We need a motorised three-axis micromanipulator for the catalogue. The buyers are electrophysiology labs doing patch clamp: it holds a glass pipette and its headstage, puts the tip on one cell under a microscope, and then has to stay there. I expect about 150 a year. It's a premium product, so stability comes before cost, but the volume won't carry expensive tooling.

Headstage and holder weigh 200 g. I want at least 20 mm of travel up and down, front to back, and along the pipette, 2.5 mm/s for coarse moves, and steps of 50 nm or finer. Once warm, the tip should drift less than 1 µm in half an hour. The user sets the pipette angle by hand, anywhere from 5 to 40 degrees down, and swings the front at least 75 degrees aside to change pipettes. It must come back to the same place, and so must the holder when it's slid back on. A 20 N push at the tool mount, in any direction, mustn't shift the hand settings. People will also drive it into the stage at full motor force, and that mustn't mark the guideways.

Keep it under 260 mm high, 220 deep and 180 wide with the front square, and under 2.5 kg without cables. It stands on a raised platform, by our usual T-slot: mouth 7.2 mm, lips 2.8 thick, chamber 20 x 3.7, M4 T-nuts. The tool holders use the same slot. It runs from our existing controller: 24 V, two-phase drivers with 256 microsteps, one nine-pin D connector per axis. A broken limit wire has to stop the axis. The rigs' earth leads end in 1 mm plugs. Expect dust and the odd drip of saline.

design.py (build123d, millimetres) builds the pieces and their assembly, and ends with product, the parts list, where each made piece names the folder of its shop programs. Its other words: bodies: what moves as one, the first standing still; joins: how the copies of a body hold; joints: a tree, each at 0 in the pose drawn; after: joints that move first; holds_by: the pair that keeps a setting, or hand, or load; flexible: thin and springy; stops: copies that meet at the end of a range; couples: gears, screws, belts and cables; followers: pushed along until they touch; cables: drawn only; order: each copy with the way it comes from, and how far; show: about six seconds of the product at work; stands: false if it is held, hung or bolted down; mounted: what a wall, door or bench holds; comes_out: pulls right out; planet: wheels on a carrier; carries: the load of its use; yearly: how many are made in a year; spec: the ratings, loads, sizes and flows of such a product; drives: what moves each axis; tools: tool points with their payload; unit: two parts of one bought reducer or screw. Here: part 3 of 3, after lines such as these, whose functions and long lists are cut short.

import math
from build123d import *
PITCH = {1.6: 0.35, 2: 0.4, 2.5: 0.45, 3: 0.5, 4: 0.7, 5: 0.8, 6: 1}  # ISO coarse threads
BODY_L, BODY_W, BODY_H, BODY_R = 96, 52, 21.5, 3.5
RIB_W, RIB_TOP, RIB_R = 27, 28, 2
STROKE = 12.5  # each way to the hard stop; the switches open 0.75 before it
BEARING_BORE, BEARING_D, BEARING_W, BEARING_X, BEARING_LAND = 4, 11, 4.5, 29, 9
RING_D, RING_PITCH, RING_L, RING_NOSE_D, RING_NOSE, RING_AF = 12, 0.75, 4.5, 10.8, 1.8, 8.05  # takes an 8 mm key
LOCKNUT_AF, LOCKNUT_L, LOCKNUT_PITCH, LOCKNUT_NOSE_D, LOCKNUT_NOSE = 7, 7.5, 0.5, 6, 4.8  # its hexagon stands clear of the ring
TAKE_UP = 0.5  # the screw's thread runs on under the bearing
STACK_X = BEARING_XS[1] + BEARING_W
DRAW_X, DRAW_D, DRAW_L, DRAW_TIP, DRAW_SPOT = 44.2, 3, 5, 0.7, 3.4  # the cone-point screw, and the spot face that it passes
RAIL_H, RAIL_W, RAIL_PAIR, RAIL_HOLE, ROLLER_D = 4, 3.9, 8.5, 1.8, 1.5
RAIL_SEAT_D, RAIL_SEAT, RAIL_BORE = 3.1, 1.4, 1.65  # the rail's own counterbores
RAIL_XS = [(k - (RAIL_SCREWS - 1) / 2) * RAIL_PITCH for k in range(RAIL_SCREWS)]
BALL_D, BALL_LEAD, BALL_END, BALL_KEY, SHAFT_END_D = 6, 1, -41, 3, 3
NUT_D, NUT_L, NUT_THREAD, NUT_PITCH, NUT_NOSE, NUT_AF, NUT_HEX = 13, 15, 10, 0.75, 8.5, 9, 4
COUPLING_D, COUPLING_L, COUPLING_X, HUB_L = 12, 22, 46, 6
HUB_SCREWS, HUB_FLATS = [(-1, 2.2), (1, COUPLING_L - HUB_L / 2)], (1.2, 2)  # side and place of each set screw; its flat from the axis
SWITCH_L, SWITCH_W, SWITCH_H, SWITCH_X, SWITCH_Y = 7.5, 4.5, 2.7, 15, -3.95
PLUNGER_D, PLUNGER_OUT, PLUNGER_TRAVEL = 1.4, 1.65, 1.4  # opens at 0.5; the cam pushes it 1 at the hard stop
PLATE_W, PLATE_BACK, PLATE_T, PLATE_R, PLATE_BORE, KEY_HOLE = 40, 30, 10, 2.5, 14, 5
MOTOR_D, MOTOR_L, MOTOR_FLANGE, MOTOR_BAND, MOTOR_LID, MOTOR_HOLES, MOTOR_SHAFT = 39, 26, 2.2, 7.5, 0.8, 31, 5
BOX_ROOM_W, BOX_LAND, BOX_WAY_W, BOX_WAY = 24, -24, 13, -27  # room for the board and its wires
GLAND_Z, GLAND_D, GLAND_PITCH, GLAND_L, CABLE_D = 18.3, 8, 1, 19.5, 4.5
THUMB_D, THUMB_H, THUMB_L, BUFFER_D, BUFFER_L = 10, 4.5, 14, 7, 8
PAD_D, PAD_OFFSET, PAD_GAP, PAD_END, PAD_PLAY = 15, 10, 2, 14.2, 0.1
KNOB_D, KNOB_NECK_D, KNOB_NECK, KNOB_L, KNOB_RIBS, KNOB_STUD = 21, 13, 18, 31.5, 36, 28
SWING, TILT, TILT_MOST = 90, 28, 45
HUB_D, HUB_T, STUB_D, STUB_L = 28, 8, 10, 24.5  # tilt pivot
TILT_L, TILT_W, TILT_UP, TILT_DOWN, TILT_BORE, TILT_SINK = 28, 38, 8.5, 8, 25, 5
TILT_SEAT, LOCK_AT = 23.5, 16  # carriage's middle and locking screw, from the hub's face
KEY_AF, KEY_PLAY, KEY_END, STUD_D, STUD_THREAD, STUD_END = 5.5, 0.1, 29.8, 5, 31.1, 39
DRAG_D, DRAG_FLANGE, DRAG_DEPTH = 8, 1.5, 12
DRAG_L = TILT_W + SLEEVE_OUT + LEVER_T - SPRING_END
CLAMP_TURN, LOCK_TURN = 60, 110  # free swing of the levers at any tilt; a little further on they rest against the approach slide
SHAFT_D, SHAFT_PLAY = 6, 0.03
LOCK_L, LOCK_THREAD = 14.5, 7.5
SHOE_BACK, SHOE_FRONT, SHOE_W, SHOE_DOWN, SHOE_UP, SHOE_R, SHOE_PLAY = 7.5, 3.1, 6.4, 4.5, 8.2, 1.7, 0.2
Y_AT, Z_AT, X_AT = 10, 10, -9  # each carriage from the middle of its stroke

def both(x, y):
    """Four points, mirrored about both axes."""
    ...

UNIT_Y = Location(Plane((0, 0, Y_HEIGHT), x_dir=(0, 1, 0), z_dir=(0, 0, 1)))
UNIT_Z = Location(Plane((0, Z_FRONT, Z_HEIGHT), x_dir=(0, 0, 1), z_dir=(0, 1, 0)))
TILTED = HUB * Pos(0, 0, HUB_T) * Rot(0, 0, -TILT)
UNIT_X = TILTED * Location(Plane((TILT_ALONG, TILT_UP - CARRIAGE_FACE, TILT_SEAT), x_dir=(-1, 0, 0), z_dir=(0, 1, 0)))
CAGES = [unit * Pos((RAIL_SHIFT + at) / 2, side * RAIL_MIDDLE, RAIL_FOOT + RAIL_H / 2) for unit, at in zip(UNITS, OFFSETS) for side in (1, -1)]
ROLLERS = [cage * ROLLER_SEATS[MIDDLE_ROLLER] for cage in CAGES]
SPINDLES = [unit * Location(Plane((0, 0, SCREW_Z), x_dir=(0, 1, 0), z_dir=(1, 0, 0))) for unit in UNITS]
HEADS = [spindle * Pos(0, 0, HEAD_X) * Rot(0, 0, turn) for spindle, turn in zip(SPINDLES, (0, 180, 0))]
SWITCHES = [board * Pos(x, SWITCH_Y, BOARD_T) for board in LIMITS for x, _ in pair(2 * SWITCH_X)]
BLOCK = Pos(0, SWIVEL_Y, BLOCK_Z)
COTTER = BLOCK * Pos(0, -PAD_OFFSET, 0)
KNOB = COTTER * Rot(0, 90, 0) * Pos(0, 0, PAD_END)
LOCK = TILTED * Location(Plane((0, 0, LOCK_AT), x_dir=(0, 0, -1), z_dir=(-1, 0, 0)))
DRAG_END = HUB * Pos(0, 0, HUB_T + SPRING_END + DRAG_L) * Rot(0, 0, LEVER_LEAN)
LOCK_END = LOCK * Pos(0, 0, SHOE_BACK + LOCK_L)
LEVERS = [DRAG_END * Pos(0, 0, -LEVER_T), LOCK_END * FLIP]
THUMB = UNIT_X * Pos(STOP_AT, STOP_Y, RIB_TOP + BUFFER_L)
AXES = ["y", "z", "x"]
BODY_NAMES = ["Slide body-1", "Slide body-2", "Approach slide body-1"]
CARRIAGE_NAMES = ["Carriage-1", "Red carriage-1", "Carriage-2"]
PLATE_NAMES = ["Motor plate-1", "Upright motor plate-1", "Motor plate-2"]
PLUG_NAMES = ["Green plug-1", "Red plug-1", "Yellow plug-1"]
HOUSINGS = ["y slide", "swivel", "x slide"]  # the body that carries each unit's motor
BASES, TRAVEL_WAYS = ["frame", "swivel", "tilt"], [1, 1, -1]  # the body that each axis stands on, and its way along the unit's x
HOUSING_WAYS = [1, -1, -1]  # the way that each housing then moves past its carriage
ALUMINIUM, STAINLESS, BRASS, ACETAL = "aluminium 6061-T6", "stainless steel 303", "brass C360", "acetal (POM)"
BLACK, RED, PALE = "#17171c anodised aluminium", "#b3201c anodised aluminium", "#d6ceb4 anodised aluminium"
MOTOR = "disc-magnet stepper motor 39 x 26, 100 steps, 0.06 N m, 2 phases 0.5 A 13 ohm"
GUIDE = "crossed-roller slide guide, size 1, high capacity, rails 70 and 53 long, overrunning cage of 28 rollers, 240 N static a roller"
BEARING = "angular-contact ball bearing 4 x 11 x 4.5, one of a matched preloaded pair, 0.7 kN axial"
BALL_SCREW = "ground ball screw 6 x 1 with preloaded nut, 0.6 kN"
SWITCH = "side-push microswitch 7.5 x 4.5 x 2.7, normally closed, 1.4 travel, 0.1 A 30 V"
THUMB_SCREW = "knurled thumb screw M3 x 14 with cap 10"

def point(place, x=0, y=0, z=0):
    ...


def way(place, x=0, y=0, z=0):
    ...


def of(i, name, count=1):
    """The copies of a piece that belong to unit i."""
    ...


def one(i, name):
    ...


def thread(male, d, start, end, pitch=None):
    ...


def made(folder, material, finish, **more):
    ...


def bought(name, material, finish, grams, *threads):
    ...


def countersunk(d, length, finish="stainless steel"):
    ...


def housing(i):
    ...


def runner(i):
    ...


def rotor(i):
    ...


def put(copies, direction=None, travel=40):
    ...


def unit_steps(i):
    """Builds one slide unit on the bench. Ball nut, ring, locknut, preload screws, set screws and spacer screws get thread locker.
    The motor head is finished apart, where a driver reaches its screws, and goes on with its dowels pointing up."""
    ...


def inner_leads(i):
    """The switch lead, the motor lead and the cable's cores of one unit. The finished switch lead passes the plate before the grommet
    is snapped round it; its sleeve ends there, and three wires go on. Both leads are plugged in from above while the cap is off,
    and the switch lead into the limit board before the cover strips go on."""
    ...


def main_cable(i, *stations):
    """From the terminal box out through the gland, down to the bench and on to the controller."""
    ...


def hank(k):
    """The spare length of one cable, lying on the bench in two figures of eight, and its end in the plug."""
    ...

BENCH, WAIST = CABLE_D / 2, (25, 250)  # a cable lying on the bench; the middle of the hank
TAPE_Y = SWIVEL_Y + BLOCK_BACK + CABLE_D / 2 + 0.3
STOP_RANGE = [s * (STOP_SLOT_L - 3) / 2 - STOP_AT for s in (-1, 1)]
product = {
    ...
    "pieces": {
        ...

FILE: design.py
        "Carriage": made("carriage", ALUMINIUM, BLACK),
        "Red carriage": made("carriage", ALUMINIUM, RED),
        "Gib": made("gib", BRASS, "brass"),
        "Nut plate": made("nut_plate", BRASS, "brass"),
        "Cover strip": made("cover_strip", ALUMINIUM, BLACK),
        "Scale strip": made("scale_strip", ALUMINIUM, BLACK),
        "Stop strip": made("stop_strip", ALUMINIUM, BLACK),
        "Stop buffer": made("stop_buffer", ACETAL, "black plastic"),
        "Green plug": made("end_plug", ACETAL, "#2f9a5c plastic"),
        "Red plug": made("end_plug", ACETAL, "#d3262c plastic"),
        "Yellow plug": made("end_plug", ACETAL, "#e3c62e plastic"),
        "Spacer": made("spacer", ACETAL, "white plastic"),
        "Spacer dowel": made("spacer_dowel", STAINLESS, "stainless steel"),
        "Retaining ring": made("bearing_ring", STAINLESS, "stainless steel",
                               threads=[thread(True, RING_D, (0, 0, RING_NOSE), (0, 0, RING_L), RING_PITCH)]),
        "Locknut": made("locknut", BRASS, "brass"),
        "Guard": made("guard", "stainless steel 304", "stainless steel"),
        "Motor plate": made("motor_plate", ALUMINIUM, BLACK),
        "Upright motor plate": made("upright_motor_plate", ALUMINIUM, BLACK),
        "Terminal box": made("terminal_box", ALUMINIUM, BLACK),
        "Cap": made("cap", "aluminium 5052-H32", "#1a56a0 anodised aluminium"),
        "Junction board": made("junction_board", "FR4", "green"),
        "Limit board": made("limit_board", "FR4", "green"),
        "Short T-nut": made("short_t_nut", BRASS, "brass"),
        "Swivel T-nut": made("swivel_t_nut", BRASS, "brass"),
        "Long T-nut": made("long_t_nut", BRASS, "brass"),
        "Swivel pivot": made("swivel_pivot", STAINLESS, "stainless steel"),
        "Swivel disc": made("swivel_disc", STAINLESS, "stainless steel"),
        "Swivel block": made("swivel_block", ALUMINIUM, PALE),
        "Clamp pad": made("clamp_pad", "phosphor bronze", "bronze"),
        "Threaded bush": made("threaded_bush", "phosphor bronze", "bronze"),
        "Tilt pivot": made("tilt_pivot", STAINLESS, "stainless steel", threads=[thread(True, STUD_D, (0, 0, HUB_T + STUD_END),
                                                                                       (0, 0, HUB_T + STUD_THREAD))]),
        "Tilt block": made("tilt_block", ALUMINIUM, PALE, threads=[thread(False, SHAFT_D, (-TILT_L / 2, 0, LOCK_AT), (-SHOE_BACK - SHOE_PLAY, 0, LOCK_AT))]),
        "Keyed washer": made("keyed_washer", "phosphor bronze", "bronze"),
        "Lever": made("lever", ALUMINIUM, RED),
        "Drag shaft": made("drag_shaft", STAINLESS, "stainless steel", threads=[thread(False, STUD_D, (0, 0, -DRAG_L), (0, 0, DRAG_DEPTH - DRAG_L))]),
        "Lock shaft": made("lock_shaft", STAINLESS, "stainless steel", threads=[thread(True, SHAFT_D, (0, 0, -LOCK_L), (0, 0, LOCK_THREAD - LOCK_L))]),
        "Sleeve": made("sleeve", ACETAL, "white plastic"),
        "Shoe": made("shoe", "phosphor bronze", "bronze"),
        "Outer rail": bought(GUIDE, "bearing steel", "ground steel", 7, *(thread(False, 2, (x, RAIL_HOLE, 0), (x, RAIL_HOLE, RAIL_H - RAIL_SEAT))
                                                                          for x in RAIL_XS)),
        "Inner rail": bought(GUIDE, "bearing steel", "ground steel", 5.3),
        "Roller cage": bought(GUIDE, "bearing steel", "bright steel", 0.98),
        "Roller": bought(GUIDE, "bearing steel", "bright steel", 0.02),
        "Ball screw": bought(BALL_SCREW, "bearing steel", "bright steel", 16, thread(True, BALL_D, (0, 0, BALL_END), (0, 0, BEARING_X), BALL_LEAD),
                             thread(True, BEARING_BORE, (0, 0, STACK_X - TAKE_UP), (0, 0, STACK_X + LOCKNUT_L), LOCKNUT_PITCH)),
        "Ball nut": bought(BALL_SCREW, "bearing steel", "grey steel", 13, thread(False, BALL_D, (0, 0, -NUT_L), (0, 0, NUT_NOSE), BALL_LEAD),
                           thread(True, NUT_THREAD, (0, 0, 0), (0, 0, NUT_NOSE), NUT_PITCH)),
        "Bearing inner ring": bought(BEARING, "bearing steel", "ground steel", 0.7),
        "Bearing outer ring": bought(BEARING, "bearing steel", "ground steel", 1.3),
        "Disc spring": {**bought("disc spring DIN 2093 C, 10 x 5.2 x 0.25, 58 N", "spring steel 51CrV4", "blackened steel", 0.11), "flexible": True},
        "Grommet": {**bought("split rubber grommet for a 5 mm hole, 5 x 3, 1.5 mm panel", "rubber", "black rubber", 0.1), "flexible": True},
        "Coupling": bought("bellows coupling 12 x 22, bores 3 and 5, 0.3 N m", "stainless steel 304", "stainless steel", 6,
                           *(thread(False, 3, (0, s * COUPLING_D / 2, z), (0, s * bore / 2, z))
                             for (s, z), bore in zip(HUB_SCREWS, (SHAFT_END_D, MOTOR_SHAFT)))),
        "Motor": bought(MOTOR, "steel", "#121216 plastic", 86, *(thread(False, 3, (x, y, 0), (x, y, MOTOR_FLANGE))
                                                                 for x, y in both(MOTOR_HOLES / 2, MOTOR_HOLES / 2))),
        "Motor lid": bought(MOTOR, "steel", "zinc steel", 8),
        "Motor shaft": bought(MOTOR, "stainless steel 303", "ground steel", 6),
        "Gland": bought("miniature EMC cable gland M8 x 1, cable 3 to 5 mm", "brass", "#aea497 nickel-plated", 9,
                        thread(True, GLAND_D, (0, 0, 0), (0, 0, -PLATE_BACK - BOX_WAY), GLAND_PITCH)),
        "Limit switch": bought(SWITCH, "pbt", "black plastic", 0.2),
        "Switch plunger": bought(SWITCH, "pbt", "red plastic", 0.01),
        "Earth socket": bought("press-in socket for 1 mm earthing plugs", "brass", "gold", 0.11),
        "Knob": bought("ribbed knob 21 with long neck and stud M5 x 28", "PA6", "#26262a plastic", 12, thread(True, 5, (0, 0, 0), (0, 0, -KNOB_STUD))),
        "Thumb screw": bought(THUMB_SCREW, "steel", "blackened steel", 1.3, thread(True, 3, (0, 0, 0), (0, 0, -THUMB_L))),
        "Thumb cap": bought(THUMB_SCREW, "acetal (POM)", "#e0243a plastic", 0.4),
        "Connector": bought("D-sub plug, 9 pins, 5 A, in a metallised hood with cable clamp", "ABS", "#b9bbbd plastic", 12),
        "Square nut": bought("DIN 562 square nut M3", "stainless steel 304", "stainless steel", 0.3, thread(False, 3, (0, 0, 0), (0, 0, -1.8))),
        "Preload screw": {"bought": "ISO4762 M2x8"},
        "Cap screw": countersunk(2.5, 6),
        "Strip screw": countersunk(3, 12),
        "Stop screw": countersunk(3, 12),
        "Motor screw": countersunk(3, 12, "blackened steel"),
        "Box screw": countersunk(3, 16, "blackened steel"),
        "Outer rail screw": {"bought": "ISO7045 M2x5"},
        "Limit screw": {"bought": "ISO7045 M2x5"},
        "Guard screw": {"bought": "ISO7045 M2x4"},
        "Junction screw": {"bought": "ISO7045 M2.5x4"},
        "Inner rail screw": {"bought": "ISO4762 M1.6x6"},
        "Rail end screw": {"bought": "ISO4762 M1.6x6"},
        "Spacer screw": bought("ISO 4027 set screw M3x5, cone point, hexagon socket", "steel", "blackened steel", 0.2,
                               thread(True, DRAW_D, (0, 0, 0), (0, 0, (DRAW_D - DRAW_TIP) / 2 - DRAW_L))),
        "Post screw": {"bought": "ISO4762 M4x12"},
        "Flange screw": {"bought": "ISO4762 M4x10", "finish": "stainless steel"},
        "Hub screw": {"bought": "ISO7380 M4x8"},
        "Ear screw": {"bought": "ISO4762 M4x12", "finish": "stainless steel"},
        "Tilt screw": {"bought": "ISO4762 M4x18"},
        "Disc screw": {"bought": "ISO10642 M4x12", "finish": "stainless steel"},
        "Coupling screw": {"bought": "ISO4026 M3x4"},
        "Lever screw": {"bought": "ISO4026 M4x4", "finish": "blackened steel"},
        "Stop pin": bought("hardened dowel pin 3 m6 x 10, steel, ISO 8734", "hardened steel, 60 HRC", "ground steel", 0.55),
        "Blanking pin": {"bought": "ISO2338 2.5x3"},
        "Nut plate pin": {**bought("slotted spring pin ISO 8752 2 x 6, heavy duty", "spring steel", "oiled spring steel", 0.09), "flexible": True},
    },
    "bodies": {
        "frame": ["Post-1", *of(0, "Post screw", 2), *runner(0)],
        "y slide": [*housing(0), "Swivel T-nut-1", "Swivel pivot-1", *of(0, "Flange screw", 2), "Stop pin-1", "Swivel disc-1", "Disc screw-1"],
        "swivel": [*housing(1), "Swivel block-1", "Long T-nut-1", *of(0, "Ear screw", 2), "Clamp pad-1"],
        "bush": ["Threaded bush-1"],
        "knob": ["Knob-1"],
        "z carriage": [*runner(1), "Tilt pivot-1", *of(0, "Hub screw", 2), "Stop pin-2", "Keyed washer-1", "Disc spring-1"],
        "clamp lever": ["Lever-1", "Lever screw-1", "Drag shaft-1", "Sleeve-1"],
        "tilt": [*runner(2), "Tilt block-1", *of(0, "Tilt screw", 2), "Shoe-1"],
        "lock lever": ["Lever-2", "Lever screw-2", "Lock shaft-1"],
        "x slide": [*housing(2), "Stop strip-1", *of(0, "Stop screw", 2)],
        "stop": ["Square nut-1"],
        "thumb screw": ["Stop buffer-1", "Thumb screw-1", "Thumb cap-1"],
        **{f"{name} rotor": rotor(i) for i, name in enumerate(AXES)},
        **{f"cage {k + 1}": [f"Roller cage-{k + 1}"] for k in range(6)},
        **{f"roller {k + 1}": [f"Roller-{k + 1}"] for k in range(6)},
        **{f"plunger {k + 1}": [f"Switch plunger-{k + 1}"] for k in range(6)},
    },
    "joins": [
        *([copy, BODY_NAMES[i], "press"] for i in range(3) for copy in (PLUG_NAMES[i], one(i, "Earth socket"), one(i, "Blanking pin"))),
        *([copy, PLATE_NAMES[i], "press"] for i in range(3) for copy in of(i, "Spacer dowel", 2)),
        *([copy, CARRIAGE_NAMES[i], "press"] for i in range(3) for copy in of(i, "Nut plate pin", 2)),
        *([copy, one(i, "Limit board"), "solder"] for i in range(3) for copy in of(i, "Limit switch", 2)),
        ["Stop pin-1", "Swivel pivot-1", "press"], ["Stop pin-2", "Tilt pivot-1", "press"],
        ["Thumb cap-1", "Thumb screw-1", "press"],
    ],
    "joints": [
        {"name": "y", "type": "slide", "on": "frame", "moves": "y slide", "at": point(SPINDLES[0]), "axis": way(UNIT_Y, x=1),
         "range": [Y_AT - STROKE, Y_AT + STROKE]},
        {"name": "swivel", "type": "hinge", "on": "y slide", "moves": "swivel", "at": point(BLOCK), "axis": [0, 0, 1], "range": [-SWING, 0],
         "after": {"knob": 90}, "holds_by": ["Clamp pad-1", "Swivel pivot-1"]},
        {"name": "bush", "type": "slide", "on": "swivel", "moves": "bush", "at": point(COTTER), "axis": way(KNOB, z=-1), "range": [0, PITCH[5] / 4],
         "after": {"knob": 90}, "holds_by": ["Threaded bush-1", "Swivel pivot-1"]},
        {"name": "knob", "type": "screw", "on": "bush", "moves": "knob", "at": point(KNOB), "axis": way(KNOB, z=1), "pitch": PITCH[5],
         "range": [0, 360 * (KNOB_STUD - PAD_END - PAD_GAP) / PITCH[5]], "comes_out": True},
        {"name": "z", "type": "slide", "on": "swivel", "moves": "z carriage", "at": point(SPINDLES[1]), "axis": way(UNIT_Z, x=1),
         "range": [-STROKE - Z_AT, STROKE - Z_AT]},
        {"name": "tilt", "type": "hinge", "on": "z carriage", "moves": "tilt", "at": point(TILTED, z=TILT_SEAT), "axis": [0, 1, 0],
         "range": [-TILT, TILT_MOST - TILT],
         "after": {"lock lever": 45, "clamp lever": 45}, "holds_by": ["Tilt block-1", "Tilt pivot-1"]},
        {"name": "clamp lever", "type": "screw", "on": "z carriage", "moves": "clamp lever", "at": point(DRAG_END), "axis": way(DRAG_END, z=1),
         "pitch": PITCH[STUD_D], "range": [0, CLAMP_TURN]},
        {"name": "lock lever", "type": "screw", "on": "tilt", "moves": "lock lever", "at": point(LOCK_END), "axis": way(LOCK_END, z=1),
         "pitch": PITCH[6], "range": [0, LOCK_TURN]},
        {"name": "x", "type": "slide", "on": "tilt", "moves": "x slide", "at": point(SPINDLES[2]), "axis": way(UNIT_X, x=-1),
         "range": [-STROKE - X_AT, STROKE - X_AT]},
        {"name": "stop", "type": "slide", "on": "x slide", "moves": "stop", "at": point(THUMB), "axis": way(UNIT_X, x=1), "range": STOP_RANGE,
         "after": {"thumb screw": 180}, "holds_by": ["Stop buffer-1", "Stop strip-1"]},
        {"name": "thumb screw", "type": "screw", "on": "stop", "moves": "thumb screw", "at": point(THUMB), "axis": way(THUMB, z=1),
         "pitch": PITCH[3], "range": [0, 6 * 360], "comes_out": True},
        *({"name": f"{name} rotor", "type": "hinge", "on": HOUSINGS[i], "moves": f"{name} rotor", "at": point(HEADS[i]), "axis": way(HEADS[i], z=1)}
          for i, name in enumerate(AXES)),
        *({"name": f"cage {k + 1}", "type": "slide", "on": BASES[k // 2], "moves": f"cage {k + 1}", "at": point(place),
           "axis": way(place, x=TRAVEL_WAYS[k // 2])} for k, place in enumerate(CAGES)),
        *({"name": f"roller {k + 1}", "type": "hinge", "on": f"cage {k + 1}", "moves": f"roller {k + 1}", "at": point(place), "axis": way(place, z=1)}
          for k, place in enumerate(ROLLERS)),
        *({"name": f"plunger {k + 1}", "type": "slide", "on": HOUSINGS[k // 2], "moves": f"plunger {k + 1}", "at": point(place, z=SWITCH_H / 2),
           "axis": way(place, y=1), "range": [0, PLUNGER_TRAVEL]}
          for k, place in enumerate(SWITCHES)),
    ],
    "stops": [
        *({"joint": name, "at": at + s * STROKE, "between": [CARRIAGE_NAMES[i], BODY_NAMES[i]]}
          for i, (name, at) in enumerate(zip(AXES, (Y_AT, -Z_AT, -X_AT))) for s in (-1, 1)),
        *({"joint": "swivel", "at": at, "between": ["Swivel block-1", "Stop pin-1"]} for at in (-SWING, 0)),
        {"joint": "bush", "at": 0, "between": ["Threaded bush-1", "Swivel pivot-1"]},
        {"joint": "bush", "at": PITCH[5] / 4, "between": ["Knob-1", "Clamp pad-1"]},
        *({"joint": "tilt", "at": at, "between": ["Tilt block-1", "Stop pin-2"]} for at in (-TILT, TILT_MOST - TILT)),
        *({"joint": "stop", "at": at, "between": ["Thumb screw-1", "Stop strip-1"]} for at in STOP_RANGE),
    ],
    "couples": [
        *({"follows": f"{name} rotor", "drive": name, "ratio": hand * 360 / BALL_LEAD, "between": [one(i, "Ball screw"), one(i, "Ball nut")],
           "unit": True} for i, (name, hand) in enumerate(zip(AXES, HOUSING_WAYS))),
        # The rollers roll on both rails and the cage is their carrier: it travels half as far as its axis, and they turn a radian for each diameter
        *({"follows": f"cage {k + 1}", "drive": AXES[k // 2], "ratio": 0.5, "friction": True, "planet": True,
           "between": [f"Roller-{k + 1}", f"Inner rail-{k + 1}"]} for k in range(6)),
        *({"follows": f"roller {k + 1}", "drive": AXES[k // 2], "ratio": round(math.degrees(side * HOUSING_WAYS[k // 2] / ROLLER_D), 2), "friction": True,
           "planet": True, "between": [f"Roller-{k + 1}", f"Outer rail-{k + 1}"]} for k, side in enumerate((-1, 1) * 3)),
    ],
    "followers": [{"joint": f"plunger {k + 1}", "between": [f"Switch plunger-{k + 1}", CARRIAGE_NAMES[k // 2]], "toward": -1} for k in range(6)],
    # Z's and X's drivers are set to 0.38 A, which gives 0.046 N m and limits the force: less 0.01 N m of drag, on a lead of 1 mm at 90 %, a stall is 200 N.
    # That is a third of the bearings' and the nut's static rating. At 3 mm/s (180 rpm) two thirds of the torque give 115 N.
    # Y's driver is set to 0.25 A, which gives 0.03 N m: 113 N at a stall and 57 N at 3 mm/s. With the swivel on its stop,
    # a stall of 200 N would overload a roller of Y's guide.
    # Unpowered, the 9 N on Z turn its screw back with 0.0013 N m, an eighth of that drag.
    "drives": [{"joint": name, "by": [one(i, "Motor"), one(i, "Motor shaft")], "rated": rated, "peak": peak, "speed": 3, "brake": False}
               for i, (name, rated, peak) in enumerate(zip(AXES, (50, 100, 100), (113, 200, 200)))],
    "tools": [{"on": "Approach slide body-1", "at": point(UNIT_X, x=-BODY_L / 4, z=RIB_TOP), "payload_kg": 0.2}],
    # Supply: the controller, which is left out, holds the 24 V supply, the stop key and one two-phase chopper driver for each axis.
    # Each axis has one shielded cable of seven 0.14 mm2 cores (2 A each) with a D-sub plug, soldered to W1 to W7 of its junction board:
    #   cores 1 to 4: phases A and B, 0.38 A peak (4.9 V on the winding, 1.9 W; on Y 0.25 A, 3.3 V, 0.8 W), by plug J2 (1 A) and the motor lead to the motor
    #   cores 5 to 7: 5 V, 5 mA switch circuit, by plug J3 and the switch lead to the limit board; both switches are normally closed
    #   braid: to the box by the gland; the anodising insulates the slide bodies, so each has a 1 mm socket for the rig's earth lead
    # There is no brake and no encoder: the controller counts steps, and its stop key halts them and keeps the holding current.
    # The post belongs on a raised platform; on a flat bench the Y cable bends tighter than three diameters under its gland.
    # The Z cable is taped to the swivel block; the tape is left out
    "cables": [
        main_cable(0, ("y slide", [5, 78, BENCH], [0.5, -1, 0]), ("frame", [30, 60, BENCH], [1, 0.4, 0]), ("frame", [53, 94, 4], [0.6, 1, 0.1]),
                   ("frame", [84, 162, 14], [0, 1, 0]), ("frame", [50, 215, 10], [-1, 1, 0]), *hank(0)),
        main_cable(1, ("swivel", [0, 50, 204], [0, 0, -1]), ("swivel", [0, TAPE_Y, 168], [0, 0, -1]), ("swivel", [0, TAPE_Y, 126], [0, 0, -1]),
                   ("swivel", [-15, TAPE_Y + 3, 106], [-1, 0.1, -0.5]), ("frame", [-68, 56, 68], [-0.5, 0.3, -1]),
                   ("frame", [-55, 110, BENCH], [1, 0.5, 0]),
                   ("frame", [11, 132, 8], [0.6, 1, 0]), ("frame", [27, 185, 12], [0.1, 1, 0]), *hank(1)),
        main_cable(2, ("x slide", [-84, -42, 120], [0.2, 1, -0.7]), ("frame", [-76, 15, 62], [0, 0.7, -1]), ("frame", [-60, 98, BENCH], [1, 0.6, 0]),
                   ("frame", [15, 123, BENCH], [1, 0.5, 0]), ("frame", [52, 160, 6], [0.2, 1, 0]), *hank(2)),
        *(lead for i in range(3) for lead in inner_leads(i)),
    ],
    "order": [
        *unit_steps(0), *unit_steps(1), *unit_steps(2),
        # Pins are pressed in before their pieces meet a slide; pivots, cone, clamp threads and guides are greased
        {"group": "swivel pivot", "steps": [put("Swivel pivot-1"), put("Stop pin-1", [0, 0, 1], 50)]},
        {"group": "tilt block", "steps": [put("Tilt block-1"), put("Shoe-1", way(TILTED, y=1), 20)]},
        {"group": "tilt pivot", "steps": [put("Tilt pivot-1"), put("Stop pin-2", [0, -1, 0], 50)]},
        {"group": "base", "steps": [
            put("@y unit"), put("Post-1", [0, 0, -1]), put(of(0, "Post screw", 2), [0, 0, -1], 60),
            put("Swivel T-nut-1", [0, -1, 0], 110), put("@swivel pivot", [0, 0, 1]), put(of(0, "Flange screw", 2), [0, 0, 1], 60)]},
        {"group": "column", "steps": [
            put("@z unit"), put("Long T-nut-1", [0, 0, -1], 70), put("Swivel block-1", [0, 1, 0]), put(of(0, "Ear screw", 2), [0, 1, 0], 50),
            put("@tilt pivot", [0, -1, 0]), put(of(0, "Hub screw", 2), [0, -1, 0], 50)]},
        {"group": "approach", "steps": [
            put("@x unit"), put("@tilt block", way(UNIT_X, z=-1)), put(of(0, "Tilt screw", 2), way(UNIT_X, z=-1)),
            put("Square nut-1", way(UNIT_X, z=1), 20), put("Stop strip-1", way(UNIT_X, z=1), 20), put(of(0, "Stop screw", 2), way(UNIT_X, z=1), 20),
            put("Stop buffer-1", way(UNIT_X, z=1), 20), put(["Thumb screw-1", "Thumb cap-1"], way(UNIT_X, z=1), 25)]},
        put("@base"), put("@column", [0, 0, 1], 60), put("Swivel disc-1", [0, 0, 1], 20), put("Disc screw-1", [0, 0, 1], 20),
        put("Threaded bush-1", [-1, 0, 0], 20), put("Clamp pad-1", [1, 0, 0], 20), put("Knob-1", [1, 0, 0]),
        put("@approach", [0, -1, 0], 60), put("Keyed washer-1", [0, -1, 0], 25), put("Disc spring-1", [0, -1, 0], 25),
        # Neither lever can turn all round: each shaft is screwed home first, and its lever set on the flat that leaves it hanging down when tight
        put("Drag shaft-1", [0, -1, 0]), put("Sleeve-1", [0, -1, 0], 25), put("Lever-1", [0, -1, 0], 15), put("Lever screw-1", way(LEVERS[0], x=1), 15),
        put("Lock shaft-1", way(LOCK, z=1), 15), put("Lever-2", way(LOCK, z=1), 15), put("Lever screw-2", way(LEVERS[1], x=1), 10),
        put(of(0, "Connector", 3), [0, 0, 1], 20),
    ],
    "show": [
        {"move": {"y": 20}, "seconds": 1}, {"move": {"z": -20}, "seconds": 1}, {"move": {"x": 20}, "seconds": 1},
        {"move": {"x": 0, "z": 0, "knob": 90, "lock lever": 45, "clamp lever": 45}, "seconds": 1},
        {"move": {"swivel": -60, "tilt": -20}, "seconds": 1}, {"move": {"swivel": 0, "tilt": 0, "y": 0}, "seconds": 1},
        {"move": {"knob": 0, "lock lever": 0, "clamp lever": 0}, "seconds": 0.5},
    ],
    "stands": False,
    "mounted": ["Post-1"],
    "carries": [{"on": ["Approach slide body-1"], "newtons": 2}],
    "spec": {"grams": 1900, "volts": 24},
}
